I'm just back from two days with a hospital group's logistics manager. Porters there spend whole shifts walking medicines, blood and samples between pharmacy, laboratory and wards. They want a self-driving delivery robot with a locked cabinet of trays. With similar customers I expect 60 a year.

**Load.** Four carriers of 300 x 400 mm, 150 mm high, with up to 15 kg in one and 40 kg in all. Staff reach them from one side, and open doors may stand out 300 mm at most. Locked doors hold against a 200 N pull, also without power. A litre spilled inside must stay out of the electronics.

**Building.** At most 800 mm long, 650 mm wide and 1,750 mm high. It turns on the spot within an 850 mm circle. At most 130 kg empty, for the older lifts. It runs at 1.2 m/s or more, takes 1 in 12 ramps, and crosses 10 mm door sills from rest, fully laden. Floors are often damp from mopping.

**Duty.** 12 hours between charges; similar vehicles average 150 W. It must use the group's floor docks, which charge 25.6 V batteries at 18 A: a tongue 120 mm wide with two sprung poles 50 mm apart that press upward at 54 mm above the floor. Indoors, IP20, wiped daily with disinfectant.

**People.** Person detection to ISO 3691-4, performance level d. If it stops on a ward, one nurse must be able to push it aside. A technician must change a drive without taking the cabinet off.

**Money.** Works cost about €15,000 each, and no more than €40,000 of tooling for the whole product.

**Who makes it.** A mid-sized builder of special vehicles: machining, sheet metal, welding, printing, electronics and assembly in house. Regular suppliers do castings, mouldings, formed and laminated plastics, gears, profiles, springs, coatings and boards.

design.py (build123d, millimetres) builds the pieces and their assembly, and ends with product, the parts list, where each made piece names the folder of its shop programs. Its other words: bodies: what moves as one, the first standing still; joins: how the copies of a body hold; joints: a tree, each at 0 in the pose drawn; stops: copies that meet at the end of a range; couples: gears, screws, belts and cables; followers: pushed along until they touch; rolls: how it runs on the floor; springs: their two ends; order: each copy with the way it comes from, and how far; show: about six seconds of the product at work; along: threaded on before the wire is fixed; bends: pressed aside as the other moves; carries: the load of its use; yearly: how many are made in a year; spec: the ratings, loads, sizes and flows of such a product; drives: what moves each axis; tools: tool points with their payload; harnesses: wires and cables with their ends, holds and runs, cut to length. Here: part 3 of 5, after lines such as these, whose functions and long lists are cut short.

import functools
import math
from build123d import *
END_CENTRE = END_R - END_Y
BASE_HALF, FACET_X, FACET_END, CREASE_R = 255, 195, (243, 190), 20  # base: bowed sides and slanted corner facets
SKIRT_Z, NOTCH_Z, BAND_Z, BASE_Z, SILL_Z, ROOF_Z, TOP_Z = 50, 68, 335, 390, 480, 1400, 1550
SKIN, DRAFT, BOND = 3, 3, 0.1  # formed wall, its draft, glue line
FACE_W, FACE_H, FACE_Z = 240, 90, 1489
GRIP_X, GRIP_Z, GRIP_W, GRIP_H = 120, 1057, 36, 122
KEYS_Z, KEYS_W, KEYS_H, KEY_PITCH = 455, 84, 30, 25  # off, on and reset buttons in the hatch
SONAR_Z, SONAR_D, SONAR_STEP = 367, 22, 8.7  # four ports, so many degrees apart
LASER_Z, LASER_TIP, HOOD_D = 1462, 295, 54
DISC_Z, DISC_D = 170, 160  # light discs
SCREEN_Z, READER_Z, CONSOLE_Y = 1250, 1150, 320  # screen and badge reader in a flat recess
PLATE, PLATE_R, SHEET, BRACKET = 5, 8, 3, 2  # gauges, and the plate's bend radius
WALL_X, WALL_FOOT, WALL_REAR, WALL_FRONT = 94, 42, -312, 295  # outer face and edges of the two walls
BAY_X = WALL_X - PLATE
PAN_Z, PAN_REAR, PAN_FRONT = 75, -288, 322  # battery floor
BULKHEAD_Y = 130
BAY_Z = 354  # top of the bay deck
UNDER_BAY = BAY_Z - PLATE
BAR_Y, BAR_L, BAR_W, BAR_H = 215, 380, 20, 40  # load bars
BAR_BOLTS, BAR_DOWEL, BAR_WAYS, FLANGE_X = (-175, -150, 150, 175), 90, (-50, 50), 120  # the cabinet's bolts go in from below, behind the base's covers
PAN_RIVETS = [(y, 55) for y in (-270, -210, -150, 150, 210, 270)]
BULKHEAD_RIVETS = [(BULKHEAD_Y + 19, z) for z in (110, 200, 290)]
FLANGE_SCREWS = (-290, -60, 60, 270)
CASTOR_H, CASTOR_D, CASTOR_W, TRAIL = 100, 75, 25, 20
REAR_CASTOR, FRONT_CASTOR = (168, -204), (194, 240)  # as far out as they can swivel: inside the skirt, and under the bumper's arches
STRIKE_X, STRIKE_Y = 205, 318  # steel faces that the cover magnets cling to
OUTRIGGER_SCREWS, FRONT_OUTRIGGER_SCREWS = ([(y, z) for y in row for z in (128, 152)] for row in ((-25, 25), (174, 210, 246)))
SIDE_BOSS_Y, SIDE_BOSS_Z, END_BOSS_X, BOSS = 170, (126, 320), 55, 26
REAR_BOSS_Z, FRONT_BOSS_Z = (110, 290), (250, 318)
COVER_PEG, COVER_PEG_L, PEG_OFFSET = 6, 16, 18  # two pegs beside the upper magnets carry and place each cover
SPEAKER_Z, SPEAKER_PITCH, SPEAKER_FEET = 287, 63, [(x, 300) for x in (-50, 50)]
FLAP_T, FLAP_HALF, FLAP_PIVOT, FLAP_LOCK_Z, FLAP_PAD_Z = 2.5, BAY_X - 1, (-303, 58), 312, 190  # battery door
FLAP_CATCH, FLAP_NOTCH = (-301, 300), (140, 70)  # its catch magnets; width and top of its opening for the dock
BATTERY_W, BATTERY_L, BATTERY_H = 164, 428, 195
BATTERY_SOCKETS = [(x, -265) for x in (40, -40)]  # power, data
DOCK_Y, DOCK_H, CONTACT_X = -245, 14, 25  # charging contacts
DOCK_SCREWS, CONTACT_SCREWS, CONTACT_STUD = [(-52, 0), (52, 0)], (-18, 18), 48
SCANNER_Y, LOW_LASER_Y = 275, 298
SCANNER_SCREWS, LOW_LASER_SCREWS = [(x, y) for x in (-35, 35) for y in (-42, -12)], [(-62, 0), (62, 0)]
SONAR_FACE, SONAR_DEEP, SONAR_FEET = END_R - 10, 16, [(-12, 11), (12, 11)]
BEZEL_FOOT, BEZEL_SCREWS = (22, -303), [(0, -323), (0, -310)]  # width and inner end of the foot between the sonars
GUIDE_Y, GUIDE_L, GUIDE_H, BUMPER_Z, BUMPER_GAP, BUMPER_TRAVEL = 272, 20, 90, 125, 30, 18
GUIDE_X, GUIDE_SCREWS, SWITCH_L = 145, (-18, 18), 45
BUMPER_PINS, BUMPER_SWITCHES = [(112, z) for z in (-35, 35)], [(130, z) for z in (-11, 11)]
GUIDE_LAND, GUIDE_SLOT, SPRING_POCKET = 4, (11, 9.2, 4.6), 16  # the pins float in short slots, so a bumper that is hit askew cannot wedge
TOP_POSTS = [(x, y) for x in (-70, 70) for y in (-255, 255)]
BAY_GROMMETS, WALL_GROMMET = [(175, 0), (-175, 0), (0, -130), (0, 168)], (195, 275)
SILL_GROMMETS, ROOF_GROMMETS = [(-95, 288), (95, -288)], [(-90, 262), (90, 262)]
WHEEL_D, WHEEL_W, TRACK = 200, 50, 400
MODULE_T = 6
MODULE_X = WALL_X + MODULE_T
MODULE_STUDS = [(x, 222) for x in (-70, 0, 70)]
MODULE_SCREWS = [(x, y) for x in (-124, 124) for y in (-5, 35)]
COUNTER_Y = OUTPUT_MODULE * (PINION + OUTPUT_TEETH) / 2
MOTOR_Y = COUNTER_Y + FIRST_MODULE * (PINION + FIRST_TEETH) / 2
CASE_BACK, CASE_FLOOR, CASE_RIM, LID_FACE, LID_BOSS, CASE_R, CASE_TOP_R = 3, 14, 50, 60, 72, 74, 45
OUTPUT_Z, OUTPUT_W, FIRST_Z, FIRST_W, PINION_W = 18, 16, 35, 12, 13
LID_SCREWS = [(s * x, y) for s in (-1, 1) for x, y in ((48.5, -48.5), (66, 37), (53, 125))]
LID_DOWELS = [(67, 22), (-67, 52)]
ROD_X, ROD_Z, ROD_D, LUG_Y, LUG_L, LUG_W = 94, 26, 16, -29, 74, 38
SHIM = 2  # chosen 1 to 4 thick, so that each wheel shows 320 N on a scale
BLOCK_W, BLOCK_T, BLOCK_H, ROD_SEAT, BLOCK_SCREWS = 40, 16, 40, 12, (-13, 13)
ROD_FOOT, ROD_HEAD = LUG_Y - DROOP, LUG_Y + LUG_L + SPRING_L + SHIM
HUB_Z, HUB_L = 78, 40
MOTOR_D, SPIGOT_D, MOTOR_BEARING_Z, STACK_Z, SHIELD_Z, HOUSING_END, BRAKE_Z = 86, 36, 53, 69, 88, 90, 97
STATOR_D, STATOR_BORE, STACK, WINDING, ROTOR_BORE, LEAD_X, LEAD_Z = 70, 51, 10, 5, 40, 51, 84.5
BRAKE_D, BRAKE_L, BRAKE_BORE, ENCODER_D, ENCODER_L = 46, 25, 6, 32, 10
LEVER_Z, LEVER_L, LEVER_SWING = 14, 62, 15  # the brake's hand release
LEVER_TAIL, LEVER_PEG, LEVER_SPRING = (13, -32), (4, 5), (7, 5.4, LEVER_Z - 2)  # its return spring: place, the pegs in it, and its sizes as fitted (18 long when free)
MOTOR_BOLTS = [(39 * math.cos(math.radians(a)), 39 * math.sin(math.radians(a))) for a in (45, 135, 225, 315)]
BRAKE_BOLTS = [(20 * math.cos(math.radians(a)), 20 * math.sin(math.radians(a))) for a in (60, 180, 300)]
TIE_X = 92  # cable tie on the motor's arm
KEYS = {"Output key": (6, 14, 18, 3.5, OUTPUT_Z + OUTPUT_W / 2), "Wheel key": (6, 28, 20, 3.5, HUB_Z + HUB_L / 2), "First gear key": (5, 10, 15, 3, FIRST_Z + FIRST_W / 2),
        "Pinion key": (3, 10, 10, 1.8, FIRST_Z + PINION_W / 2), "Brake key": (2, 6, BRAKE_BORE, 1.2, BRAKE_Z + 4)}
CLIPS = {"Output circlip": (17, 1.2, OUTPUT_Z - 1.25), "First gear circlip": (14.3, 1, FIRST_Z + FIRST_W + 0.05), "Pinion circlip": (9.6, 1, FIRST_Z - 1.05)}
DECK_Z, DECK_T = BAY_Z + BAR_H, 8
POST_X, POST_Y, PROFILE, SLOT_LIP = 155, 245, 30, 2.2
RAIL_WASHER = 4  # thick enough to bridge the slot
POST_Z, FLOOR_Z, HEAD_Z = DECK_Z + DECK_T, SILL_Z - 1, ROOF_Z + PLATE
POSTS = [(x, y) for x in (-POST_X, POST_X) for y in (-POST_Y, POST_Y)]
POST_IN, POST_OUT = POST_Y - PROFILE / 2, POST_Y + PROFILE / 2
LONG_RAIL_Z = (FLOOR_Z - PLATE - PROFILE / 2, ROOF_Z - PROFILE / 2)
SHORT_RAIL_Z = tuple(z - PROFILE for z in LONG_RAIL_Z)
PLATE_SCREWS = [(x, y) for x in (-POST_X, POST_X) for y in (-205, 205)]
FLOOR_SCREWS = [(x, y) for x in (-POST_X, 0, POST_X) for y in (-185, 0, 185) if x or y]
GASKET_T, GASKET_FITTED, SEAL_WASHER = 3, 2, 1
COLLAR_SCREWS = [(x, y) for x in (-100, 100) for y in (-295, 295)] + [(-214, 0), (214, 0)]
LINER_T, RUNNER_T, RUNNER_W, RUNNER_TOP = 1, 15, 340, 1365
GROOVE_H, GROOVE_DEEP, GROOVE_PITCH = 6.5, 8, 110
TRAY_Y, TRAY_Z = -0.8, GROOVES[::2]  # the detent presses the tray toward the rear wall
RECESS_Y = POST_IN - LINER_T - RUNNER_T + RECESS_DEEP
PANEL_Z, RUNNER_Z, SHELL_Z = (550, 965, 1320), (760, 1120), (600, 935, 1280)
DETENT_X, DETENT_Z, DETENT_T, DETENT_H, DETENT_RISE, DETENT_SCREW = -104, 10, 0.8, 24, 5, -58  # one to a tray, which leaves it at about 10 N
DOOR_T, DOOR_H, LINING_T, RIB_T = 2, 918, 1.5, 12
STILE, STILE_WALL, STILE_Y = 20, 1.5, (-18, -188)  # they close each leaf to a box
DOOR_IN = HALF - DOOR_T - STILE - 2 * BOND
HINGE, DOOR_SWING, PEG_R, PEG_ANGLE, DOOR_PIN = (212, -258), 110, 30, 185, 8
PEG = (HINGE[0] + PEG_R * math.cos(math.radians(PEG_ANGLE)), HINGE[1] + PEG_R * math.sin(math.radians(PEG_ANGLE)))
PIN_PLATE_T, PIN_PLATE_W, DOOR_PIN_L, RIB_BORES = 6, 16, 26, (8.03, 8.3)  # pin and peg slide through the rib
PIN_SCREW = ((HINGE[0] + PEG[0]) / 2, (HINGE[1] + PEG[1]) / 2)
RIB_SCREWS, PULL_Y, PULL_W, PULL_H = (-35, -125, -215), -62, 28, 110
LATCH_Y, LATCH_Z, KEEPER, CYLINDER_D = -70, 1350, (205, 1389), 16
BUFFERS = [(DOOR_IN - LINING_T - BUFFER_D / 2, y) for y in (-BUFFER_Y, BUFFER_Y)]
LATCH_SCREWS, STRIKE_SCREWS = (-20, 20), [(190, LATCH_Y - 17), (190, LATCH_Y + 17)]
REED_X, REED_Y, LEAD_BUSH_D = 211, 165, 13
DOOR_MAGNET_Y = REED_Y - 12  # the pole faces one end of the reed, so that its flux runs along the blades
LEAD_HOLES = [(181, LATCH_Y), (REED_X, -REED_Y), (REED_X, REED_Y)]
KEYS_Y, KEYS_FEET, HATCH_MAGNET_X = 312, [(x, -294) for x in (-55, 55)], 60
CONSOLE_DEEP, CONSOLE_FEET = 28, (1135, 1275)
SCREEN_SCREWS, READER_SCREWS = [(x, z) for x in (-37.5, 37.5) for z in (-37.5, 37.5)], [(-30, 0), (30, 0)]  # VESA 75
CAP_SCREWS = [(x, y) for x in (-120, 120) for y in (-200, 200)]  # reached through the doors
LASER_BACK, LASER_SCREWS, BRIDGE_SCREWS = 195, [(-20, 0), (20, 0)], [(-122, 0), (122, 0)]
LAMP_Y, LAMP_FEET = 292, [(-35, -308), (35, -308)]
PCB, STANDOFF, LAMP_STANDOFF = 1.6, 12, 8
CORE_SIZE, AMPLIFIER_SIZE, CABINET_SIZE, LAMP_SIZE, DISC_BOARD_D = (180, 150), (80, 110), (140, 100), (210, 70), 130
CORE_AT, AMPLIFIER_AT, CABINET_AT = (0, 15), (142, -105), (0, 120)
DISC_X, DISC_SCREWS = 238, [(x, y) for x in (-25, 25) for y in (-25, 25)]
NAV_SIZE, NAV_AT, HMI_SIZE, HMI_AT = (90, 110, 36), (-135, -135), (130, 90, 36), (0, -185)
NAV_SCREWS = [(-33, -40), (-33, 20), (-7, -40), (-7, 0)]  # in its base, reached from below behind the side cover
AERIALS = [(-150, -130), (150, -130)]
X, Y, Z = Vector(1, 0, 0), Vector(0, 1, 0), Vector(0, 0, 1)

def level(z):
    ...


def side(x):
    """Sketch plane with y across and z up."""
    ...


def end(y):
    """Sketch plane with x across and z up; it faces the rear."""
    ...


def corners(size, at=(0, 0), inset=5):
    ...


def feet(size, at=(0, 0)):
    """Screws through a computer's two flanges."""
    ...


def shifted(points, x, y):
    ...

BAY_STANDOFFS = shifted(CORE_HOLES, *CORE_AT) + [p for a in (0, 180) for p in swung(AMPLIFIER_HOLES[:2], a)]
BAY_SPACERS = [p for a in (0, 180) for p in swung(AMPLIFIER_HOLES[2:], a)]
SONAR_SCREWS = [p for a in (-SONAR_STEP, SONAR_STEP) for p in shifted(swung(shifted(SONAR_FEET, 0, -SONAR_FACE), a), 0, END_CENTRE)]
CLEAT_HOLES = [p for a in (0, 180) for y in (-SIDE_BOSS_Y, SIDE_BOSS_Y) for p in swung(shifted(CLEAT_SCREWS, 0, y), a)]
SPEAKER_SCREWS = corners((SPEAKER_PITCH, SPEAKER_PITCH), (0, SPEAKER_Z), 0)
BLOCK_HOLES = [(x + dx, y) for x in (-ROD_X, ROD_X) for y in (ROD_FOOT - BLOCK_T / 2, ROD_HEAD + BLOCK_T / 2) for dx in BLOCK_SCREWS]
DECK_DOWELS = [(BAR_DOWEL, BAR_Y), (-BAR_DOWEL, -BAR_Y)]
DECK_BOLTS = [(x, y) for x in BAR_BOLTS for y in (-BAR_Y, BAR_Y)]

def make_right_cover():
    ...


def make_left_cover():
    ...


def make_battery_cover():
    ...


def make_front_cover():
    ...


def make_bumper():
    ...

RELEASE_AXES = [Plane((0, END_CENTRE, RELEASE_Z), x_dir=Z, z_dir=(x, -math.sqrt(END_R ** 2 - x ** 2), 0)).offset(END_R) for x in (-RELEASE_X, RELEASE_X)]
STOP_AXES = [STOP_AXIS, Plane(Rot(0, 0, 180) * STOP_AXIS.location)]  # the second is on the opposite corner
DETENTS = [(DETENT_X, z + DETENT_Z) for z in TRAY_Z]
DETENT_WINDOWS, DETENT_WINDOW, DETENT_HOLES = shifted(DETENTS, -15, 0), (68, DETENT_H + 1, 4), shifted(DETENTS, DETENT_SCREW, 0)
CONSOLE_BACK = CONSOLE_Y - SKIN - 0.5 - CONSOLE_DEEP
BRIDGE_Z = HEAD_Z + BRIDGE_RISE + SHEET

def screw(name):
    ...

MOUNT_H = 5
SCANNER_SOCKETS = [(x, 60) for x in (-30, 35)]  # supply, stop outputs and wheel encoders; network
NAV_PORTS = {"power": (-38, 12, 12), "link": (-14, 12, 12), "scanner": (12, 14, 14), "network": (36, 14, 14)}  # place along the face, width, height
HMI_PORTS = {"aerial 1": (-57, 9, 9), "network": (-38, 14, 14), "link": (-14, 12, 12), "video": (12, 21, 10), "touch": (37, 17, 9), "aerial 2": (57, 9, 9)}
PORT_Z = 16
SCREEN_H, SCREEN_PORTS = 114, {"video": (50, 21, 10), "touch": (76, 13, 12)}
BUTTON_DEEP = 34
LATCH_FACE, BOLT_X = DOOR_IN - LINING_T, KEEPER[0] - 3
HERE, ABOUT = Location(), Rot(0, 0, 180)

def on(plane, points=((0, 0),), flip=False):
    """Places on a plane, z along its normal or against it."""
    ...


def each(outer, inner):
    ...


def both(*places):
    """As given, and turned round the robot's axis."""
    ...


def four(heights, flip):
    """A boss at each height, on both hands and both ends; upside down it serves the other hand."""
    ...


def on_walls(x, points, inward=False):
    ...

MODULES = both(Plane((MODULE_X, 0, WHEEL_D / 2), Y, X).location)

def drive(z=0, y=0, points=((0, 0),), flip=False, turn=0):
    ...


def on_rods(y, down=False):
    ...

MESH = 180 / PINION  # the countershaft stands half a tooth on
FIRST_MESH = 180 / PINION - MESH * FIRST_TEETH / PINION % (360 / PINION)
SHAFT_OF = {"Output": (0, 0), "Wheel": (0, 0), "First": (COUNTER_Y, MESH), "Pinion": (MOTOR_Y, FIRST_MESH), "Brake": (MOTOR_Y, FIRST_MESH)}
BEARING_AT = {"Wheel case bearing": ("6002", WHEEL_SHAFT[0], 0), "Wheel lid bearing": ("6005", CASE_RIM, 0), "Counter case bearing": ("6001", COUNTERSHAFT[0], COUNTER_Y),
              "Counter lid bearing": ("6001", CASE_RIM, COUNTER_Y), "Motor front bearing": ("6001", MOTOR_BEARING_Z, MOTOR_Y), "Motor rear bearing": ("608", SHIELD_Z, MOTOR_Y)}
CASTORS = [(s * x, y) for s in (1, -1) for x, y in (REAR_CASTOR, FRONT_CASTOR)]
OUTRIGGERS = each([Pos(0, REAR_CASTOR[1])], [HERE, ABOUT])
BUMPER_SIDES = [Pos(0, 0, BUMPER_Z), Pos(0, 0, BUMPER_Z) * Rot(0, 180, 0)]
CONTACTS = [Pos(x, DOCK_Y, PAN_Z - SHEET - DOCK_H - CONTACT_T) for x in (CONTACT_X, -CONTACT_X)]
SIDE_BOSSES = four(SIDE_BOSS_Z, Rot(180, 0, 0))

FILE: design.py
END_BOSSES = four(REAR_BOSS_Z, Rot(0, 180, 0))[:4] + four(FRONT_BOSS_Z, Rot(0, 180, 0))[4:]
UPPER = (2, 3, 6, 7)  # the bosses that carry pegs
PANEL_BOSSES = four(PANEL_Z, Rot(0, 180, 0))
SHELL_BOSSES = four(SHELL_Z, Rot(180, 0, 0))[:6]
DISCS = both(Plane((DISC_X, 0, DISC_Z), Y, X).location)
DOORS = [Pos(0, 0, SILL_Z), Pos(0, 0, SILL_Z + DOOR_H) * Rot(180, 0, 0)]
RUNNERS = both(end(POST_IN - LINER_T).location)
LAMPS = both(*on(end(-LAMP_Y - LAMP_STANDOFF), [(0, FACE_Z)]))
LOCK = on(end(-STRIKE_Y), [(0, FLAP_LOCK_Z)])
STOPS, RELEASES = [a.location for a in STOP_AXES], [a.location for a in RELEASE_AXES]
HATCH_KEYS = on(end(-KEYS_Y), [(k * KEY_PITCH, KEYS_Z) for k in (-1, 0, 1)])
HINGES = [HINGE, (HINGE[0], -HINGE[1])]
BOARD_Z = UNDER_BAY + STANDOFF
UPRIGHT = [Rot(0, 0, 90)]


def in_bumper(y, points, forward=True):
    return each(BUMPER_SIDES, on(end(y), points, forward))


def in_grooves(points, rise=0):
    """Places on the floor of the front wall's grooves."""
    return [RUNNERS[0] * Pos(x, z, RUNNER_T - GROOVE_DEEP + rise) for x, z in points]


def on_pin_plates(point, outward):
    return each(DOORS, on(level(RIB_T + PIN_PLATE_T), [point], outward) + on(level(DOOR_H - RIB_T - PIN_PLATE_T), [point], not outward))


# Screws: standard and size, and their places. All are bought with a nylon locking patch, as liquid thread lock cracks ABS
SCREWS = {
    "Outrigger screw": ("ISO7380 M5x10", on_walls(BAY_X, shifted(OUTRIGGER_SCREWS, REAR_CASTOR[1], 0) + FRONT_OUTRIGGER_SCREWS, True)),
    "Bay deck screw": ("ISO7380 M5x10", on(level(UNDER_BAY - PLATE), [(x, y) for x in (-FLANGE_X, FLANGE_X) for y in FLANGE_SCREWS], True)),
    "Load bar screw": ("ISO4762 M6x20", on(level(UNDER_BAY - PLATE), [(x, y) for x in (-FLANGE_X, FLANGE_X) for y in (-BAR_Y, BAR_Y)], True)),
    "Cleat screw": ("ISO7380 M4x8", on(level(UNDER_BAY - BRACKET), CLEAT_HOLES + SPEAKER_FEET, True)),
    "Speaker screw": ("ISO7380 M4x6", on(end(STRIKE_Y + 1), SPEAKER_SCREWS, True)),
    "Contact block screw": ("ISO7380 M4x20", on(level(PAN_Z - SHEET - DOCK_H), shifted(DOCK_SCREWS, 0, DOCK_Y), True)),
    "Contact screw": ("ISO10642 M4x12", each(CONTACTS, on(Plane.XY, [(0, y) for y in CONTACT_SCREWS], True))),
    "Terminal screw": ("ISO7380 M4x6", each(CONTACTS, on(level(-0.8), [(0, CONTACT_STUD)], True))),
    "Scanner screw": ("ISO7380 M5x12", on(level(PAN_Z - SHEET), shifted(SCANNER_SCREWS, 0, SCANNER_Y), True)),
    "Low sensor screw": ("ISO7380 M4x10", on(level(PAN_Z - SHEET - 3), shifted(LOW_LASER_SCREWS, 0, LOW_LASER_Y), True)),
    "Sonar screw": ("ISO7380 M4x12", on(level(UNDER_BAY), SONAR_SCREWS, True)),
    "Bezel screw": ("ISO7380 M4x12", on(level(UNDER_BAY), BEZEL_SCREWS, True)),
    "Guide screw": ("ISO7380 M5x16", on_walls(BAY_X, [(GUIDE_Y + GUIDE_L / 2, BUMPER_Z + z) for z in GUIDE_SCREWS], True)),
    "Top cover screw": ("ISO7380 M4x10", on(level(BASE_Z), TOP_POSTS)),
    "Bay board screw": ("ISO7380 M3x6", on(level(BOARD_Z + PCB), BAY_STANDOFFS)),
    "Spacer screw": ("ISO7380 M3x5", on(level(BOARD_Z + PCB), BAY_SPACERS)),
    "Amplifier screw": ("ISO7380 M3x8", on(level(UNDER_BAY), BAY_SPACERS, True)),
    "Bay computer screw": ("ISO7380 M4x12", on(level(UNDER_BAY), shifted(NAV_SCREWS, *NAV_AT), True)),
    "Computer screw": ("ISO7380 M4x6", on(level(HEAD_Z + 2), feet(HMI_SIZE, HMI_AT))),
    "Disc screw": ("ISO7380 M3x6", each(DISCS, on(level(5 + PCB), DISC_SCREWS))),
    "Module screw": ("ISO4762 M6x16", drive(1.6, points=MODULE_SCREWS)),
    "Block screw": ("ISO7380 M5x16", drive(-MODULE_T, points=BLOCK_HOLES, flip=True)),
    "Lid screw": ("ISO4762 M5x20", drive(LID_FACE, points=LID_SCREWS)),
    "Motor screw": ("ISO4762 M4x45", each(drive(BRAKE_Z, MOTOR_Y), [Pos(x, y, BRACKET * (x > 0)) for x, y in MOTOR_BOLTS])),
    "Brake screw": ("ISO4762 M3x35", drive(BRAKE_Z + BRAKE_L + 1, MOTOR_Y, BRAKE_BOLTS)),

    "Hub screw": ("ISO7380 M8x20", drive(HUB_Z + HUB_L + 4)),
    "Post screw": ("ISO10642 M8x25", on(level(DECK_Z), POSTS, True)),
    "Long rail screw": ("ISO7380 M8x50", [p for z in LONG_RAIL_Z for p in both(*on(end(-POST_OUT - RAIL_WASHER), [(-POST_X, z), (POST_X, z)]))]),
    "Short rail screw": ("ISO7380 M8x50", [p for z in SHORT_RAIL_Z for p in both(*on(side(POST_X + PROFILE / 2 + RAIL_WASHER), [(-POST_Y, z), (POST_Y, z)]))]),
    "Deck screw": ("ISO4762 M6x60", on(level(UNDER_BAY), DECK_BOLTS, True)),
    "Collar screw": ("ISO7380 M4x10", on(level(DECK_Z - SKIN), COLLAR_SCREWS, True)),
    "Button bracket screw": ("ISO7380 M4x8", on(level(POST_Z + BRACKET), KEYS_FEET)),
    "Plate screw": ("ISO7380 M5x12", on(level(FLOOR_Z + SEAL_WASHER), PLATE_SCREWS) + on(level(HEAD_Z), PLATE_SCREWS)),
    "Floor screw": ("ISO7380 M5x16", on(level(FLOOR_Z + GASKET_FITTED + PLATE + SEAL_WASHER), FLOOR_SCREWS)),
    "Runner screw": ("ISO7380 M5x12", both(*on(end(RECESS_Y), [(x, z) for x in (-POST_X, POST_X) for z in RUNNER_Z]))),
    "Panel screw": ("ISO7380 M5x45", each(PANEL_BOSSES, on(end(-RECESS_Y), [(POST_X, 0)], True))),
    "Shell screw": ("ISO7380 M5x40", each(SHELL_BOSSES, on(side(PROFILE / 2 - POST_X + 2), [(POST_Y, 0)]))),
    "Detent screw": ("ISO7380 M3x5", in_grooves(DETENT_HOLES, DETENT_T)),
    "Pin plate screw": ("ISO7380 M5x16", on_pin_plates(PIN_SCREW, False)),
    "Lining screw": ("ISO7380 M4x10", each(DOORS, on(side(LATCH_FACE), [(y, z) for y in RIB_SCREWS for z in (RIB_T / 2, DOOR_H - RIB_T / 2)], True))),
    "Latch screw": ("ISO7380 M4x8", on(side(LATCH_FACE - 3), [(LATCH_Y + y, LATCH_Z) for y in LATCH_SCREWS], True)),
    "Strike screw": ("ISO7380 M4x12", on(level(HEAD_Z + 0.8), STRIKE_SCREWS)),
    "Console screw": ("ISO7380 M5x10", on(end(POST_OUT + BRACKET), [(x, z) for x in (-POST_X, POST_X) for z in CONSOLE_FEET], True)),
    "Screen screw": ("ISO7380 M4x8", on(end(CONSOLE_BACK - BRACKET), shifted(SCREEN_SCREWS, 0, SCREEN_Z) + shifted(READER_SCREWS, 0, READER_Z))),
    "Cap screw": ("ISO7380 M5x12", on(level(ROOF_Z), CAP_SCREWS + BRIDGE_SCREWS, True)),
    "Bridge screw": ("ISO7380 M4x10", on_walls(LASER_BACK - SHEET, shifted(LASER_SCREWS, 0, LASER_Z), True)),
    "Lamp bracket screw": ("ISO7380 M4x8", both(*on(level(HEAD_Z + BRACKET), LAMP_FEET))),
    "Lamp screw": ("ISO7380 M3x6", each(LAMPS, on(level(PCB), corners(LAMP_SIZE)))),
    "Cabinet board screw": ("ISO7380 M3x6", on(level(ROOF_Z + STANDOFF + PCB), corners(CABINET_SIZE, CABINET_AT))),
}

AT = {
    **{name: places for name, (_, places) in SCREWS.items()},
    **dict.fromkeys(["Right cover", "Left cover", "Battery cover", "Front cover", "Bumper", "Top cover", "Collar", "Hatch", "Rear panel", "Front panel", "Side shell", "Head cap", "Right wall",
                     "Left wall", "Floor pan", "Bulkhead", "Speaker bracket", "Battery door", "Battery", "Liner", "Button bracket", "Console bracket", "Laser bridge", "Sonar bezel",
                     "Right front outrigger", "Left front outrigger"], [HERE]),
    # covers' fittings
    "Face panel": both(HERE), "Side boss": SIDE_BOSSES, "End boss": END_BOSSES, "Panel boss": PANEL_BOSSES, "Shell boss": SHELL_BOSSES,
    "Cap pillar": on(level(HEAD_Z), CAP_SCREWS), "Handhold": four([GRIP_Z], Rot(0, 180, 0))[:2], "Hatch bezel": [Pos(0, 0, KEYS_Z)],
    "Side magnet": each(SIDE_BOSSES, on(side(STRIKE_X), [(SIDE_BOSS_Y, 0)])), "End magnet": each(END_BOSSES, on(end(-STRIKE_Y), [(END_BOSS_X, 0)])),
    "Side peg": each([SIDE_BOSSES[k] for k in UPPER], on(side(STRIKE_X - COVER_PEG_L / 2), [(SIDE_BOSS_Y - PEG_OFFSET, 0)])),
    "End peg": each([END_BOSSES[k] for k in UPPER], on(end(COVER_PEG_L / 2 - STRIKE_Y), [(END_BOSS_X + PEG_OFFSET, 0)])),
    "Hatch magnet": on(end(-KEYS_Y), [(-HATCH_MAGNET_X, KEYS_Z), (HATCH_MAGNET_X, KEYS_Z)]),
    "Panel insert": each(PANEL_BOSSES, on(end(-POST_OUT), [(POST_X, 0)], True)), "Shell insert": each(SHELL_BOSSES, on(side(-POST_X - PROFILE / 2), [(POST_Y, 0)])),
    "Shell washer": each(SHELL_BOSSES, on(side(PROFILE / 2 - POST_X), [(POST_Y, 0)])), "Cap insert": on(level(HEAD_Z), CAP_SCREWS, True),
    "Disc holder": DISCS, "Disc lens": each(DISCS, [Pos(0, 0, BASE_HALF - SKIN - DISC_X)]), "Disc light board": each(DISCS, [Pos(0, 0, 5)]), "Disc insert": each(DISCS, on(level(5), DISC_SCREWS)),
    # chassis
    "Rivet": on_walls(WALL_X, PAN_RIVETS + BULKHEAD_RIVETS), "Bay deck": [Pos(0, 0, UNDER_BAY)], "Load bar": both(Pos(0, BAR_Y, BAY_Z)), "Outrigger": OUTRIGGERS,
    "Cover cleat": both(Pos(0, -SIDE_BOSS_Y, UNDER_BAY), Pos(0, SIDE_BOSS_Y, UNDER_BAY)), "Cover pillar": on(level(BAY_Z), TOP_POSTS), "Deck dowel": on(level(DECK_Z - 13), DECK_DOWELS),
    **dict.fromkeys(["Castor head", "Castor fork", "Castor wheel"], on(level(CASTOR_H), CASTORS)), "Castor nut": on(level(CASTOR_H + PLATE), CASTORS),
    "Module stud": drive(BAY_X - MODULE_X, points=MODULE_STUDS), "Wall nut": drive(BAY_X - MODULE_X, points=MODULE_SCREWS, flip=True),
    "Module washer": drive(points=MODULE_STUDS + MODULE_SCREWS), "Module nut": drive(1.6, points=MODULE_STUDS),
    "Pan nut": on(level(PAN_Z), shifted(DOCK_SCREWS, 0, DOCK_Y) + shifted(LOW_LASER_SCREWS, 0, LOW_LASER_Y)), "Speaker nut": on(end(STRIKE_Y - BRACKET), SPEAKER_SCREWS),
    "Contact block": [Pos(0, DOCK_Y, PAN_Z - SHEET)], "Charging contact": CONTACTS,
    "Battery door pivot": on_walls(FLAP_HALF + 10, [FLAP_PIVOT]), "Pivot nut": on_walls(FLAP_HALF - FLAP_T, [FLAP_PIVOT], True), "Battery pad": on(end(FLAP_T - STRIKE_Y), [(0, FLAP_PAD_Z)]),
    **dict.fromkeys(["Lock barrel", "Lock plug", "Lock cam"], LOCK), "Lock nut": each(LOCK, [Pos(0, 0, -FLAP_T)]), "Catch magnet": on_walls(BAY_X, [FLAP_CATCH]),
    "Bumper guide": each(BUMPER_SIDES, [Pos(0, GUIDE_Y)]), "Bumper block": BUMPER_SIDES, "Bumper pin": in_bumper(GUIDE_Y, BUMPER_PINS, False),
    "Bumper spring": in_bumper(GUIDE_Y + GUIDE_LAND, BUMPER_PINS), "Bumper insert": in_bumper(GUIDE_Y + GUIDE_L + BUMPER_GAP, BUMPER_PINS, False),
    "Bumper switch": in_bumper(GUIDE_Y + GUIDE_L, BUMPER_SWITCHES), "Switch plunger": in_bumper(GUIDE_Y + GUIDE_L - 10, BUMPER_SWITCHES),
    "Bay grommet": on(level(UNDER_BAY), BAY_GROMMETS), "Wall grommet": on_walls(BAY_X, [WALL_GROMMET]), "Pan grommet": on(level(PAN_Z - SHEET), BAY_GROMMETS[-1:]),
    "Cabinet grommet": on(level(FLOOR_Z - PLATE), SILL_GROMMETS) + on(level(ROOF_Z), ROOF_GROMMETS), "Lead bush": on(level(HEAD_Z), LEAD_HOLES),
    "Safety scanner": [Pos(0, SCANNER_Y, PAN_Z)], "Low laser": [Pos(0, LOW_LASER_Y, PAN_Z - SHEET)], "Speaker": on(end(STRIKE_Y), [(0, SPEAKER_Z)], True),
    "Sonar": [Pos(0, END_CENTRE) * Rot(0, 0, a) * Pos(0, -SONAR_FACE, BAY_Z) for a in (SONAR_STEP, -SONAR_STEP)], "Bay standoff": on(level(UNDER_BAY), BAY_STANDOFFS),
    "Core board": [Pos(*CORE_AT, BOARD_Z)], "Amplifier board": both(Pos(*AMPLIFIER_AT, BOARD_Z)), "Navigation computer": [Pos(*NAV_AT, BAY_Z)],
    "Amplifier spacer": on(level(BOARD_Z), BAY_SPACERS), "Bezel insert": on(level(BAY_Z), BEZEL_SCREWS, True),
    # drive modules, right then left
    **dict.fromkeys(["Module plate", "Gear case", "Gear lid", "Wheel shaft"], MODULES), "Lid dowel": drive(CASE_RIM - 9, points=LID_DOWELS),
    "Lower rod block": on_rods(ROD_FOOT), "Upper rod block": on_rods(ROD_HEAD, True), "Guide rod": on_rods(ROD_FOOT - ROD_SEAT), "Ball bush": on_rods(LUG_Y),
    **dict.fromkeys(["Stop sleeve", "Suspension spring"], on_rods(LUG_Y + LUG_L)), "Preload shim": on_rods(ROD_HEAD - SHIM),
    "Output gear": drive(OUTPUT_Z), "Countershaft": drive(0, COUNTER_Y, turn=MESH), "First gear": drive(FIRST_Z, COUNTER_Y, turn=MESH),
    "Motor shaft": drive(0, MOTOR_Y, turn=FIRST_MESH), "Motor pinion": drive(FIRST_Z, MOTOR_Y, turn=FIRST_MESH), "Brake disc": drive(BRAKE_Z, MOTOR_Y, turn=FIRST_MESH),
    **{name: each(drive(z, SHAFT_OF[name.split()[0]][0], turn=SHAFT_OF[name.split()[0]][1]), [Pos(shaft / 2 - depth)]) for name, (_, _, shaft, depth, z) in KEYS.items()},
    **{name: drive(z, SHAFT_OF[name.split()[0]][0]) for name, (_, _, z) in CLIPS.items()},
    **{f"{name} {ring}": drive(z, y) for name, (_, z, y) in BEARING_AT.items() for ring in ("inner ring", "outer ring")},
    **dict.fromkeys(["Motor housing", "End shield"], drive(0, MOTOR_Y)), **dict.fromkeys(["Motor stator", "Motor windings", "Hall board", "Motor rotor"], drive(STACK_Z, MOTOR_Y)),
    **dict.fromkeys(["Brake body", "Cable arm"], drive(BRAKE_Z, MOTOR_Y)), "Encoder body": drive(BRAKE_Z + BRAKE_L, MOTOR_Y), "Encoder ring": drive(BRAKE_Z + BRAKE_L + 1, MOTOR_Y),
    "Brake lever": drive(BRAKE_Z + LEVER_Z, MOTOR_Y), "Return spring": drive(BRAKE_Z + LEVER_Z - LEVER_SPRING[2], MOTOR_Y, [LEVER_TAIL]),
    "Shaft seal": drive(LID_BOSS, flip=True), **dict.fromkeys(["Wheel hub", "Drive tyre"], drive(TRACK / 2 - MODULE_X)), "Hub washer": drive(HUB_Z + HUB_L),
    # cabinet
    "Cabinet deck": [Pos(0, 0, DECK_Z)], "Deck nut": on(level(POST_Z), DECK_BOLTS), "Post": on(Plane.XY, POSTS), "Sill": [Pos(0, 0, FLOOR_Z - PLATE)], "Roof": [Pos(0, 0, ROOF_Z)],
    "Long rail": on(Plane.XZ, [(x, z) for z in LONG_RAIL_Z for x in (-POST_X, POST_X)]), "Short rail": on(Plane.YZ, [(y, z) for z in SHORT_RAIL_Z for y in (-POST_Y, POST_Y)]),
    **{f"{rail_name} washer": each(SCREWS[f"{rail_name} screw"][1], [Pos(0, 0, -RAIL_WASHER)]) for rail_name in ("Long rail", "Short rail")},
    "Floor gasket": [Pos(0, 0, FLOOR_Z)], "Floor plate": [Pos(0, 0, FLOOR_Z + GASKET_FITTED)], "Threshold": [Pos(RUNNER_W / 2, 0, FLOOR_Z)],
    "Floor washer": on(level(FLOOR_Z + GASKET_FITTED + PLATE), FLOOR_SCREWS), "Sill washer": on(level(FLOOR_Z), PLATE_SCREWS),
    "Plate slot nut": each(on(level(FLOOR_Z - PLATE), PLATE_SCREWS) + on(level(ROOF_Z), PLATE_SCREWS), UPRIGHT),
    "Runner slot nut": each(both(*on(end(POST_IN), [(x, z) for x in (-POST_X, POST_X) for z in RUNNER_Z])), UPRIGHT),
    "Console slot nut": each(on(end(POST_OUT), [(x, z) for x in (-POST_X, POST_X) for z in CONSOLE_FEET], True), UPRIGHT),
    "Runner wall": RUNNERS[:1], "Rear runner wall": RUNNERS[1:], "Detent insert": in_grooves(DETENT_HOLES), "Tray detent": in_grooves(DETENTS), "Tray": [Pos(0, TRAY_Y, z) for z in TRAY_Z],
    "Latch skin": DOORS[:1], "Plain skin": DOORS[1:], "Door stile": each(DOORS, [Pos(DOOR_IN + BOND + STILE / 2, y) for y in STILE_Y]),
    **dict.fromkeys(["Door buffer", "Buffer stud"], on(level(FLOOR_Z), BUFFERS) + on(level(ROOF_Z), BUFFERS, True)),
    "Door rib": each(DOORS, [HERE, Pos(0, 0, DOOR_H - RIB_T)]), "Latch lining": DOORS[:1], "Plain lining": DOORS[1:], "Door strip": DOORS[1:],
    "Door pull": each(DOORS, on(side(DOOR_IN), [(PULL_Y, DOOR_H / 2)])), "Hinge bush": on(level(FLOOR_Z), HINGES) + on(level(ROOF_Z), HINGES, True),
    "Pin plate": each(DOORS, [Pos(*HINGE, z) * Rot(0, 0, PEG_ANGLE) for z in (RIB_T, DOOR_H - RIB_T - PIN_PLATE_T)]), "Hinge pin": on_pin_plates(HINGE, True), "Stop peg": on_pin_plates(PEG, True),
    "Door magnet": on(side(LATCH_FACE), [(y, ROOF_Z - 8) for y in (-DOOR_MAGNET_Y, DOOR_MAGNET_Y)], True), "Door switch": [Pos(REED_X, y, ROOF_Z) for y in (-REED_Y, REED_Y)],
    **dict.fromkeys(["Latch case", "Latch bolt"], [Pos(0, LATCH_Y, LATCH_Z)]), "Latch nut": on(side(DOOR_IN), [(LATCH_Y + y, LATCH_Z) for y in LATCH_SCREWS]),
    **dict.fromkeys(["Electric strike", "Strike keeper"], [Pos(0, LATCH_Y)]), "Strike washer": on(level(HEAD_Z), STRIKE_SCREWS),
    "Touchscreen": [Pos(0, CONSOLE_BACK, SCREEN_Z)], "Badge reader": [Pos(0, CONSOLE_BACK, READER_Z)],
    **dict.fromkeys(["Release button body", "Release button cap"], RELEASES), "Release button nut": each(RELEASES, [Pos(0, 0, -SKIN - 0.2)]),
    "Hatch button body": HATCH_KEYS, "Off button cap": HATCH_KEYS[:1], "Hatch button cap": HATCH_KEYS[1:], "Hatch button nut": each(HATCH_KEYS, [Pos(0, 0, -BRACKET) * UPRIGHT[0]]),
    # head
    **dict.fromkeys(["Emergency stop body", "Emergency stop head", "Emergency stop contacts"], STOPS), "Emergency stop nut": each(STOPS, [Pos(0, 0, -SKIN - 1) * UPRIGHT[0]]),
    "Side laser": both(*on(side(LASER_BACK), [(0, LASER_Z)])), "Bridge nut": on(level(BRIDGE_Z), BRIDGE_SCREWS), "Bridge pillar": on(level(BRIDGE_Z - SHEET), BRIDGE_SCREWS, True),
    "Lamp bracket": both(HERE), "Face light board": LAMPS, "Lamp standoff": each(LAMPS, on(level(-LAMP_STANDOFF), corners(LAMP_SIZE))),
    "Cabinet board": [Pos(*CABINET_AT, ROOF_Z + STANDOFF)], "Roof standoff": on(level(ROOF_Z), corners(CABINET_SIZE, CABINET_AT)),
    "Cabinet computer": [Pos(*HMI_AT, HEAD_Z)], "Aerial": on(level(HEAD_Z), AERIALS),
}


def placed(name, shape):
    return [place * shape for place in AT[name]]


def screws(name):
    return placed(name, screw(SCREWS[name][0]))


def copies(*names, part=(0, 1)):
    """The copies' names; part = (k, n) gives the k-th of n equal shares of each."""
    k, n = part
    return [f"{name}-{i + 1}" for name in names for i in range(len(AT[name]) * k // n, len(AT[name]) * (k + 1) // n)]


def place_of(copy):
    name, _, number = copy.rpartition("-")
    return AT[name][int(number) - 1]


def tidy(vector):
    return [round(v, 4) + 0.0 for v in vector]


def spot(copy, *point):
    """A point of a copy, in the product's frame."""
    return tidy((place_of(copy) * Pos(*point or (0, 0, 0))).position)


def way(copy, direction=Z):
    return tidy(Vector(*spot(copy, *direction)) - Vector(*spot(copy)))


# ---- Wiring
# Rails
#   VBAT     battery, 22 to 30 V, 25 A, to core J1. DOCK charges it with 18 A through J2, relay K3 and F2 (25 A).
#   VMOT     VBAT through F1 (30 A) and the power relays K1, K2 in series, then F6, F7 (15 A): 9 A to each amplifier at full power, limited to 12 A.
#            A motor takes 10.7 A rated, and 21 A for seconds up to half speed. 33 ohms charge the amplifiers' capacitors before K1 and K2 close.
#   ALLOWED  CAB_24V through both force-guided stop relays K4, K5 in series: it feeds that resistor and the brakes' switch.
#   VBRAKE   ALLOWED through that switch, or CAB_24V while a release button is held, through F5 (2 A): 0.3 A to each brake, whose return is plain GND.
#   +24V     VBAT through F3, or DOCK through F8 (3 A, a diode each), so a flat robot wakes on its dock: computer, scanner, low laser, discs, relays, encoders, 2 A in all.
#   CAB_24V  VBAT through F4 (5 A) and the trunk; behind the cabinet board's 3 A fuse it is that board's +24V, 1.4 A.
#   +12V (gates, 0.1 A), +5V (sensors, sound, 0.6 A) and +3V3 (logic, 0.1 A) are made on the board that uses them.
# Stop chain, two channels: both stop buttons, a bumper switch on each side, the coil of K4 or K5, a scanner output, the controller's RUN.
#   K4 and K5 feed the coils of K1 and K2. Their break contacts and the volts between K1 and K2 are read before each start, so a welded contact forbids it.
#   The scanner reads both wheel encoders and picks its own field from FIELDS, which hold on the ramp too. It has none beyond the bumper at rest, in a slow turn
#   on the spot and at CREEP, from which the worst stop takes 11 mm after the switches' 2, of the bumper's 18. In reverse it stops the robot above CREEP.
#   To back off a pressed bumper, each channel has a bridge across the bumper switches alone. It conducts only while the controller asks for it and the scanner's
#   second pair of safe outputs (ASTERN) finds neither wheel turning forward. Stop buttons and scanner still stop the robot, and both bridges are read back.
#   The amplifiers ramp at 0.5 m/s2, which is 170 N of thrust up the ramp, where 190 N would lift the empty robot's front castors. Sills are taken at 0.3 m/s.
# Load or sensor        driver or input                       harness
#   motors              amplifier bridge, J2                  Right and Left phases, Right and Left motor
#   Halls, encoders     amplifier timers, J3                  Right and Left drive, Right and Left motor
#   brakes              VBRAKE, amplifier J4                  the same
#   stop buttons        stop chain                            Head, Trunk
#   bumper              stop chain, core J17 and J18          Right and Left bumper
#   safety scanner      stop chain and encoders, core J14     Scanner
#   its scans           navigation computer, Ethernet         Scanner data
#   low laser           core J15, nearest points only         Low laser
#   side lasers         cabinet J2, likewise                  Head
#   sonars              core inputs, J8 and J9                Right and Left sonar
#   buttons             core J12 and J13                      Hatch buttons, Brake release
#   speaker, discs      core amplifier J16, drivers J19, J20  Speaker, Right disc, Left disc
#   strike, reeds       cabinet Q1 and inputs, J10 to J12     Strike, Rear door switch, Front door switch
#   faces, reader       cabinet J6, J7 and J9                 Rear face, Front face, Reader

STRINGS, TRUNK, AMPLIFIER_BUS = "+24V STRING_1 STRING_2 STRING_3", "CAB_24V CAB_24V GND GND CANH CANL STOP_A STOP_B", "+24V GND CANH CANL VBRAKE {0}_A {0}_B"
PINOUTS = {  # an empty way (-) keys a plug against its neighbours
    "Core board": {"J1": "GND VBAT", "J2": "GND DOCK", "J3": "GND VMOT_1", "J4": "GND VMOT_2", "J5": "CANH CANL WAKE GND -", "J6": AMPLIFIER_BUS.format("ENC1"), "J7": AMPLIFIER_BUS.format("ENC2"),
                   "J8": "+5V GND PING_1 ECHO_1", "J9": "+5V GND PING_2 ECHO_2", "J10": "+24V GND", "J11": "NAV_TX NAV_RX GND", "J12": "OFF GND WAKE GND RESUME GND",
                   "J13": "CAB_24V RELEASE CAB_24V RELEASE", "J14": "+24V GND OSSD_A OSSD_B ENC2_A ENC2_B ENC1_A ENC1_B ASTERN_A ASTERN_B", "J15": "+24V GND LOW_TX LOW_RX -", "J16": "SPEAKER_A SPEAKER_B",
                   "J17": "BUMP_A CHAIN_A BUMP_B CHAIN_B", "J18": "STOP_A BUMP_A STOP_B BUMP_B", "J19": STRINGS, "J20": STRINGS, "J21": TRUNK},
    "Amplifier board": {"J1": "GND VMOT", "J2": "PHASE_W PHASE_V PHASE_U", "J3": "+5V GND HALL_U HALL_V HALL_W +24V GND ENC_A ENC_B", "J4": "VBRAKE GND", "J5": AMPLIFIER_BUS.format("ENC")},
    "Cabinet board": {"J1": TRUNK, "J2": "+24V LOOP_A +24V LOOP_B +24V GND RIGHT_TX RIGHT_RX STOP_A LOOP_A STOP_B LOOP_B +24V GND LEFT_TX LEFT_RX", "J6": STRINGS,
                      "J7": STRINGS, "J8": "+24V GND HMI_TX HMI_RX", "J9": "+24V GND RFID_TX RFID_RX", "J10": "+24V STRIKE -", "J11": "DOOR_1 GND", "J12": "DOOR_2 GND"},
    "Face light board": {"J1": STRINGS},
    "Disc light board": {"J1": STRINGS},
}

# Tie mounts: what each sticks to, where, the way it faces, and the way the cable runs
RISER_Z = range(570, 1300, 130)
TIES = {
    "battery": ("Bay deck-1", (10, -195, UNDER_BAY), -Z, Y), "battery data": ("Bay deck-1", (-14, -195, UNDER_BAY), -Z, Y),
    **{f"pan {name}": ("Floor pan-1", (0, y, PAN_Z - SHEET), -Z, Y) for name, y in (("rear", -120), ("middle", -15), ("front", 90), ("nose", 228))},
    **{f"{name} riser": ("Bulkhead-1", (x, BULKHEAD_Y + SHEET, z), Y, Z) for name, x, z in (("dock", 22, 220), ("laser", 0, 270), ("lower laser", 0, 150), ("scanner", -24, 240), ("data", 44, 240))},
    **{f"{hand} loop": ("Bay deck-1", (s * 160, s * 135, UNDER_BAY), -Z, Y) for hand, s in (("right", 1), ("left", -1))},
    **{f"{hand} disc": ("Bay deck-1", (s * 200, -s * 62, UNDER_BAY), -Z, Y) for hand, s in (("right", 1), ("left", -1))},
    **{f"{hand} wall": (f"{hand.title()} wall-1", (s * WALL_X, WALL_GROMMET[0], 215), X * s, Z) for hand, s in (("right", 1), ("left", -1))},
    **{name: ("Short rail-1", (x, -POST_Y, SHORT_RAIL_Z[0] + PROFILE / 2), Z, Y) for name, x in (("buttons", 0), ("release", 80))},
    **{f"{name} 0": ("Short rail-2", (x, POST_Y, SHORT_RAIL_Z[0] + PROFILE / 2), Z, Y) for name, x in (("trunk", -97), ("network", -76))},
    **{f"release {k}": ("Liner-1", (120 - 30 * k, -POST_IN, z), -Y, Z) for k, z in enumerate(RISER_Z[:4], 1)},
    **{f"{name} {k}": ("Liner-1", (x, POST_IN, z + 32), Y, Z) for name, x in (("trunk", -100), ("network", -78)) for k, z in enumerate(RISER_Z, 1)},
    **{f"reader {k}": ("Liner-1", (x, POST_IN, z), Y, Z) for k, x, z in ((1, 90, 1310), (2, 30, 1205))},
    **{name: ("Roof-1", (x, y, HEAD_Z), Z, Y) for name, x, y in (
        ("network 7", -92, 150), ("network 8", -100, 42), ("video 1", 50, -45), ("video 2", 86, 90), ("touch 1", 72, -45), ("touch 2", 108, 90), ("computer", -14, -45), ("strike", 135, 48),
        ("switch 1", 158, 48), ("switch 2", 205, -75), ("rear face 1", -90, -75), ("rear face 2", -90, -215))},
    "head": ("Laser bridge-1", (0, 0, BRIDGE_Z), Z, Y), **{f"{name} stop": ("Head cap-1", (s * 150, -s * 120, TOP_Z - SKIN), -Z, Y) for name, s in (("rear", 1), ("front", -1))},
}
AT["Tie mount"] = [Plane(foot, run, face).location for _, foot, face, run in TIES.values()]

# Free lengths from end to hold to end, run by run
CUTS = {
    "Battery power": [230, 100], "Battery data": [190, 100], "Dock": [305, 235, 110, 110, 76, 76], "Scanner": [370, 130], "Scanner data": [470, 130], "Low laser": [225, 125, 150, 48],
    "Speaker": [315], "Computer power": [200], "Computer link": [175],
    **{f"{hand} {name}": lengths for hand in ("Right", "Left")
       for name, lengths in (("motor", [47, 75, 85, 180, 62, 70]), ("phases", [120]), ("drive", [160, 80, 105]), ("aerial", [125]))},
    "Right amplifier power": [190], "Right amplifier bus": [165], "Right sonar": [295], "Right bumper": [340, 130, 110], "Right disc": [200, 200],
    "Left amplifier power": [230], "Left amplifier bus": [115], "Left sonar": [300], "Left bumper": [350, 110, 130], "Left disc": [225, 200],
    "Hatch buttons": [245, 44, 34, 44], "Brake release": [280, 175, 134, 134, 134, 215, 215], "Trunk": [215, 205, 129, 129, 129, 129, 129, 375],
    "Network": [410, 205, 129, 129, 129, 129, 129, 300, 115, 180], "Video": [85, 150, 295], "Touch": [85, 150, 300], "Cabinet computer": [145, 70], "Reader": [325, 130, 105],
    "Head": [600, 220, 160, 230, 160, 265, 265], "Rear face": [185, 145, 160], "Front face": [185], "Strike": [120, 150], "Rear door switch": [150, 140, 105], "Front door switch": [190],
}


def mount_of(tie):
    return f"Tie mount-{list(TIES).index(tie) + 1}"


def header(copy, ref):
    return {"board": copy, "ref": ref, "keyed": "numbered sleeve"}


def socket(copy, by, at, out, row=None, **more):
    """An end on a unit, given in that unit's own frame."""
    return {"on": copy, "by": by, "at": spot(copy, *at), "out": way(copy, out), **({"row": way(copy, row)} if row else {}), **more}


def pins(end, first, count):
    """Net, pin at the header, pin at the far end, colour."""
    nets = PINOUTS[end["board"].rpartition("-")[0]][end["ref"]].split()[first - 1:][:count]
    colours = iter(["white", "blue", "yellow", "green", "violet", "grey", "brown", "orange"])
    return [(net, first + k, k + 1, "black" if net == "GND" else "red" if net[0] in "+V" or net in ("DOCK", "CAB_24V") else next(colours)) for k, net in enumerate(nets) if net != "-"]


def renamed(net, end, pin):
    """A net that has another name on the board at the far end gives both."""
    far = pins(end, pin, 1)[0][0] if "board" in end else net
    return net if far == net else f"{net}>{far}"


def wires(a, b, size, amps, first=1, count=None):
    return lambda ends: ("wires", [[renamed(net, ends[b], q), f"{a}.{p}", f"{b}.{q}", f"{size} {colour}", amps] for net, p, q, colour in pins(ends[a], first, count)])


def cable(kind, d, amps, b="b", first=1, count=None):
    def laid(ends):
        cores = {"cores": [[net, str(p), str(q), colour, amps] for net, p, q, colour in pins(ends["a"], first, count)]} if "board" in ends["a"] else {"amps": amps}
        return "cables", [{"kind": kind, "d": d, "from": "a", "to": b, **cores}]
    return laid


def harness(name, after, ends, runs, circuits, holds=()):
    lengths, made = iter(CUTS.get(name, ())), {"name": name, "after": after, "ends": ends, "holds": dict(holds), "runs": []}
    for cover, *stations in runs:
        via = []
        for station in stations:
            via += [station] if isinstance(station, str) else [tidy(station)]
            if isinstance(station, str) and station is not stations[-1]:
                via.append(next(lengths, 0))
            if station in TIES:
                mount = mount_of(station)
                made["holds"][station] = {"tie": mount, "at": spot(mount, 0, 0, MOUNT_H + BUNDLES.get(name, 2.5)), "along": way(mount, X)}
                if after == IN_BAY and spot(mount)[2] > SILL_Z:  # tied up once the cabinet stands
                    made["holds"][station]["after"] = IN_HEAD
        made["runs"].append({"via": via, "cover": cover} if cover else via)
    for kind, entries in (circuit(ends) for circuit in circuits):
        made.setdefault(kind, []).extend(entries)
    return made


def lead(name, after, a, b, via, circuit, cover=None):
    return harness(name, after, {"a": a, "b": b}, [(cover, "a", *via, "b")], [circuit])


def port(copy, ports, name, by):
    place = ports[name][0]
    return socket(copy, by, (NAV_SIZE[0] / 2, place, PORT_Z), X, Y) if ports is NAV_PORTS else socket(copy, by, (place, HMI_SIZE[1] / 2, PORT_Z), Y, X)


def scanner_socket(k, by):
    x, z = SCANNER_SOCKETS[k]
    return socket("Safety scanner-1", by, (x, -55, z), -Y, X)


BUNDLES = {"Battery power": 4.5, "Dock": 4.5, "Right motor": 4.5, "Left motor": 4.5, "Trunk": 4, "Scanner": 3.9, "Scanner data": 3, "Network": 3}  # radius at a tie
CORE, CABINET, NAV, HMI = "Core board-1", "Cabinet board-1", "Navigation computer-1", "Cabinet computer-1"
IN_NOSE, IN_BASE, IN_BAY, IN_HEAD = "Low sensor screw-1", "Battery-1", mount_of("network 0"), "Cabinet board screw-1"
SIGNAL, LATER = wires("a", "b", "AWG24", 0.1), {"after": IN_BASE}  # the nose is wired while it is open, and plugged in once the controller stands


def motor_wires(plug, *leads):
    """Net, pin on the amplifier, pin of the module's plug, lead of the unit, wire, amps."""
    rows = [(net, f"{ref}.{p}", f"{unit}.{q + skip}", f"{size} silicone {colour}", amps)
            for ref, first, count, unit, skip, size, amps in leads for net, p, q, colour in pins(header("Amplifier board-1", ref), first, count)]
    return [(net, pin, f"{plug}.{k}", *rest) for k, (net, pin, *rest) in enumerate(rows, 1)]


PHASE_WIRES = motor_wires("phases", ("J2", 1, 3, "stator", 0, "AWG16", 10.7))
SENSE_WIRES = motor_wires("plug", ("J4", 1, 2, "brake", 0, "AWG24", 0.3), ("J3", 1, 5, "stator", 3, "AWG28", 0.02), ("J3", 6, 4, "encoder", 0, "AWG26", 0.03))

def side_harnesses(n, hand, s):
    amplifier, title, sonar = f"Amplifier board-{n}", hand.title(), f"Sonar-{n}"
    switches = {f"contact {k}": socket(f"Bumper switch-{2 * n - 2 + k}", "lead", (0, 0, -SWITCH_L), -Z, X) for k in (1, 2)}

    def at(x, y, z):
        return s * x, s * y, z

    def coupling(name, out, other):
        """The module unplugs behind the side cover."""
        by, x = {"phases": ("MR60", 148), "plug": ("Micro-Fit 2x6", 172)}[name]
        return {name: {"by": by, "at": list(at(x, 65, 330)), "out": [0, s * out, 0], "row": [s, 0, 0], "mates": f"{title} {other}.{name}"}}

    def from_amplifier(rows):
        return lambda ends: ("wires", [[net, pin, plug, wire, amps] for net, pin, plug, _, wire, amps in rows])

    return [
        harness(f"{title} motor", IN_BASE,
                {"stator": socket(f"Hall board-{n}", "lead", (LEAD_X, 0, STACK + WINDING + 1.25), X, Y, pitch=0.8), "brake": socket(f"Brake body-{n}", "lead", (BRAKE_D / 2, 0, 16), X, Y),
                 "encoder": socket(f"Encoder body-{n}", "lead", (ENCODER_D / 2, 0, 5), X, Y), **coupling("phases", 1, "phases"), **coupling("plug", 1, "drive")},
                [*[(None, unit, "arm") for unit in ("stator", "brake", "encoder")], ("braid", "arm", at(182, 170, 290), f"{hand} loop"), *[(None, f"{hand} loop", plug) for plug in ("phases", "plug")]],
                [lambda ends: ("wires", [[net, *rest] for net, _, *rest in PHASE_WIRES + SENSE_WIRES])],
                {"arm": {"tie": f"Cable arm-{n}", "at": spot(f"Cable arm-{n}", TIE_X, 0, BRACKET + 4.5), "along": [0, 1, 0]}}),
        harness(f"{title} phases", IN_BASE, {**coupling("phases", -1, "motor"), "J2": {**header(amplifier, "J2"), "amps": 24}}, [(None, "phases", at(166, 2, 352), "J2")], [from_amplifier(PHASE_WIRES)]),
        harness(f"{title} drive", IN_BASE, {**coupling("plug", -1, "motor"), **{ref: header(amplifier, ref) for ref in ("J3", "J4")}},
                [("braid", "plug", at(182, 6, 352), "fork"), *[(None, "fork", ref) for ref in ("J3", "J4")]], [from_amplifier(SENSE_WIRES)],
                {"fork": {"at": list(at(176, -70, 405)), "along": list(at(0, -1, 0))}}),
        lead(f"{title} amplifier power", IN_BASE, header(CORE, f"J{2 + n}"), header(amplifier, "J1"), [], wires("a", "b", "AWG16 silicone", 9), "twisted"),
        lead(f"{title} amplifier bus", IN_BASE, header(CORE, f"J{5 + n}"), header(amplifier, "J5"), [], wires("a", "b", "AWG24", 0.5), "twisted"),
        lead(f"{title} sonar", IN_BASE, header(CORE, f"J{7 + n}"), socket(sonar, "lead", (0, SONAR_DEEP, SONAR_Z - BAY_Z), Y, X), [(s * 38, -130, 400), (s * BAR_WAYS[1], -BAR_Y, BAY_Z + BAR_H / 2)], SIGNAL, "sleeve"),
        harness(f"{title} bumper", IN_BASE, {"a": header(CORE, f"J{16 + n}"), **switches},
                [("sleeve", "a", (s * 20, 130, 405), (s * 12, 174, 352), (s * 45, 190, 285), (s * WALL_X, *WALL_GROMMET), f"{hand} wall"), *[(None, f"{hand} wall", (s * 118, 205, 170), name) for name in switches]],
                [wires("a", name, "AWG24", 0.03, 2 * k + 1, 2) for k, name in enumerate(switches)]),
        lead(f"{title} disc", IN_BASE, header(CORE, f"J{18 + n}"), header(f"Disc light board-{n}", "J1"), [at(130, 15, 400), at(175, -10, 352), f"{hand} disc", at(220, -95, 305), at(243, -25, 280)], SIGNAL, "sleeve"),
        lead(f"{title} aerial", IN_HEAD, port(HMI, HMI_PORTS, f"aerial {3 - n}", "SMA"), socket(f"Aerial-{3 - n}", "lead", (0, 16, 4.5), Y), [], cable("coax RG174", 2.8, 0.01)),
    ]


HARNESSES = [
    lead("Battery power", IN_BASE, header(CORE, "J1"), socket("Battery-1", "SB50", (*BATTERY_SOCKETS[0], PAN_Z + BATTERY_H), Z, X), [(22, -85, 425), (8, -130, 352), "battery"], wires("a", "b", "AWG12 silicone", 23)),
    lead("Battery data", IN_BASE, header(CORE, "J5"), socket("Battery-1", "M8 4", (*BATTERY_SOCKETS[1], PAN_Z + BATTERY_H), Z, X), [(-10, -90, 400), (-10, -130, 352), "battery data"], SIGNAL, "twisted"),
    harness("Dock", IN_NOSE, {"a": {**header(CORE, "J2"), **LATER}, **{name: socket(f"Charging contact-{n}", "ring M4", (0, CONTACT_STUD, 0), Y, -Z) for n, name in ((1, "plus"), (2, "minus"))}},
            [(None, "a", (28, 120, 425), (8, 158, 352), "dock riser", (8, 158, 74), "pan front", "pan middle", "pan rear"), (None, "pan rear", "plus"), (None, "pan rear", "minus")],
            [wires("a", name, "AWG12 silicone", 18, pin, 1) for pin, name in ((1, "minus"), (2, "plus"))]),
    lead("Scanner", IN_NOSE, {**header(CORE, "J14"), **LATER}, scanner_socket(0, "M12 12"), [(-12, 120, 425), (-10, 160, 352), "scanner riser"], cable("10x0.25 screened cable", 7.3, 0.35)),
    lead("Scanner data", IN_NOSE, {**port(NAV, NAV_PORTS, "scanner", "RJ45"), **LATER}, scanner_socket(1, "M12 4"), [(-25, -80, 430), (10, 110, 440), (14, 166, 352), "data riser"], cable("Cat6 patch cable", 5.5, 0.05)),
    lead("Low laser", IN_NOSE, {**header(CORE, "J15"), **LATER}, socket("Low laser-1", "lead", (0, -24, -9), -Y, X), [(6, 122, 405), (0, 166, 352), "laser riser", "lower laser riser", (-4, 174, 74), "pan nose"], cable("4x0.25 cable", 4.3, 0.15)),
    lead("Speaker", IN_BASE, header(CORE, "J16"), socket("Speaker-1", "lead", (0, 14, -34), -Z, X), [(-40, 120, 400), (0, 180, 352), (0, 220, 310)], wires("a", "b", "AWG22", 0.8), "twisted"),
    lead("Computer power", IN_BASE, header(CORE, "J10"), port(NAV, NAV_PORTS, "power", "M8 4"), [(-45, -120, 410)], wires("a", "b", "AWG22", 1.1), "twisted"),
    lead("Computer link", IN_BASE, header(CORE, "J11"), port(NAV, NAV_PORTS, "link", "M8 3"), [(-52, -110, 400)], SIGNAL, "twisted"),
    *side_harnesses(1, "right", 1), *side_harnesses(2, "left", -1),
    harness("Hatch buttons", IN_BAY,
            {"a": header(CORE, "J12"), **{f"button {n}": socket(f"Hatch button body-{n}", "solder", (0, 0, -BUTTON_DEEP), -Z, X, pitch=7.5) for n in (1, 2, 3)}},
            [("sleeve", "a", (-20, -120, 445), "buttons"), *[(None, "buttons", f"button {n}") for n in (1, 2, 3)]], [wires("a", f"button {n}", "AWG24", 0.01, 2 * n - 1, 2) for n in (1, 2, 3)]),
    harness("Brake release", IN_BAY, {"a": header(CORE, "J13"), **{f"button {n}": socket(f"Release button body-{n}", "spade 2.8", (0, 0, -BUTTON_DEEP), -Z, X, pitch=7.5) for n in (1, 2)}},
            [("sleeve", "a", (20, -140, 450), "release", (90, -286, 477), *[f"release {k}" for k in range(1, 5)]), *[(None, "release 4", f"button {n}") for n in (1, 2)]],
            [wires("a", f"button {n}", "AWG22", 0.6, 2 * n - 1, 2) for n in (1, 2)]),
    lead("Trunk", IN_BAY, header(CORE, "J21"), {**header(CABINET, "J1"), "after": IN_HEAD}, [(-75, 140, 450), "trunk 0", (-101, 292, 477), *[f"trunk {k}" for k in range(1, 7)], (-97, 270, 1372), (-96, 270, 1402), (-75, 215, 1490)],
         cable("8x0.5 screened twisted-pair cable", 7.5, 0.7)),
    lead("Network", IN_BAY, port(NAV, NAV_PORTS, "network", "RJ45"), {**port(HMI, HMI_PORTS, "network", "RJ45"), "after": IN_HEAD},
         [(-32, -70, 410), (-42, 90, 450), "network 0", (-85, 292, 477), *[f"network {k}" for k in range(1, 7)], (-82, 268, 1402), "network 7", "network 8"], cable("Cat6 patch cable", 5.5, 0.05)),
    *[lead(name.title(), IN_HEAD, port(HMI, HMI_PORTS, name, plugs[0]), socket("Touchscreen-1", plugs[1], (SCREEN_PORTS[name][0], 9, SCREEN_H / 2), Z, X), [f"{name} 1", f"{name} 2", (x, 200, 1445), (x, 272, 1402)], cable(kind, 4.2, amps))
      for name, plugs, x, kind, amps in (("video", ("HDMI", "HDMI"), 80, "slim HDMI cable", 0.05), ("touch", ("USB-A", "USB-B"), 92, "USB cable", 0.8))],
    lead("Cabinet computer", IN_HEAD, header(CABINET, "J8"), port(HMI, HMI_PORTS, "link", "M8 4"), [(-14, 40, 1445), "computer"], wires("a", "b", "AWG22", 0.8), "twisted"),
    lead("Reader", IN_HEAD, header(CABINET, "J9"), socket("Badge reader-1", "lead", (0, 0, 0), -Y, X), [(70, 220, 1465), (101, 270, 1402), "reader 1", "reader 2"], SIGNAL, "sleeve"),
    # All that is fixed in the cap is wired on the bench to one latched plug. Its loop lets the cap rise 450 and be set aside, and ties keep any pull off the ferrules
    harness("Head", "Bridge screw-4",
            {"a": {**header(CABINET, "J2"), "after": "@head"},
             **{f"stop {n}": socket(f"Emergency stop contacts-{n}", "ferrule", (0, 0, -47), -Z, Y, pitch=9) for n in (1, 2)},
             **{f"laser {n}": socket(f"Side laser-{n}", "lead", (0, 30, 12), Y, X) for n in (1, 2)}},
            [("braid", "a", (80, 70, 1495), (150, 70, 1505), (185, 115, 1510), (150, 160, 1515), (40, 160, 1515), (0, 110, 1510), "head"),
             *[("yellow sleeve", "head", (s * 70, -s * 70, 1525), f"{name} stop", f"stop {n}") for n, name, s in ((1, "rear", 1), (2, "front", -1))],
             *[(None, "head", (s * 60, -45, 1505), (s * 160, -15, 1525), f"laser {n}") for n, s in ((1, 1), (2, -1))]],
            [*[wires("a", f"stop {n}", "AWG22", 0.1, 8 * n - 7, 4) for n in (1, 2)], *[cable("4x0.25 cable", 4.3, 0.15, f"laser {n}", 8 * n - 3, 4) for n in (1, 2)]]),
    lead("Rear face", IN_HEAD, header(CABINET, "J6"), header("Face light board-1", "J1"), [(-60, 40, 1445), "rear face 1", "rear face 2", (-10, -LAMP_Y + 10, HEAD_Z + 22)], SIGNAL, "sleeve"),
    lead("Front face", IN_HEAD, header(CABINET, "J7"), header("Face light board-2", "J1"), [(0, 215, 1445), (0, LAMP_Y - 5, HEAD_Z + 22)], SIGNAL, "sleeve"),
    lead("Strike", IN_HEAD, header(CABINET, "J10"), socket("Electric strike-1", "lead", (LEAD_HOLES[0][0], 0, ROOF_Z), Z, Y), ["strike", (160, -40, 1425)], wires("a", "b", "AWG24", 0.2), "twisted"),
    *[lead(f"{name} door switch", IN_HEAD, header(CABINET, f"J{10 + n}"), socket(f"Door switch-{n}", "lead", (0, 0, 0), Z, Y), via, SIGNAL, "twisted")
      for n, name, via in ((1, "Rear", ["switch 1", "switch 2"]), (2, "Front", [(140, 150, 1445)]))],
]


if __name__ == "__main__":
    assembly = Compound(children=[
        *placed("Right cover", make_right_cover()),  # Right cover
        *placed("Left cover", make_left_cover()),  # Left cover
        *placed("Battery cover", make_battery_cover()),  # Battery cover
        *placed("Front cover", make_front_cover()),  # Front cover
        *placed("Bumper", make_bumper()),  # Bumper
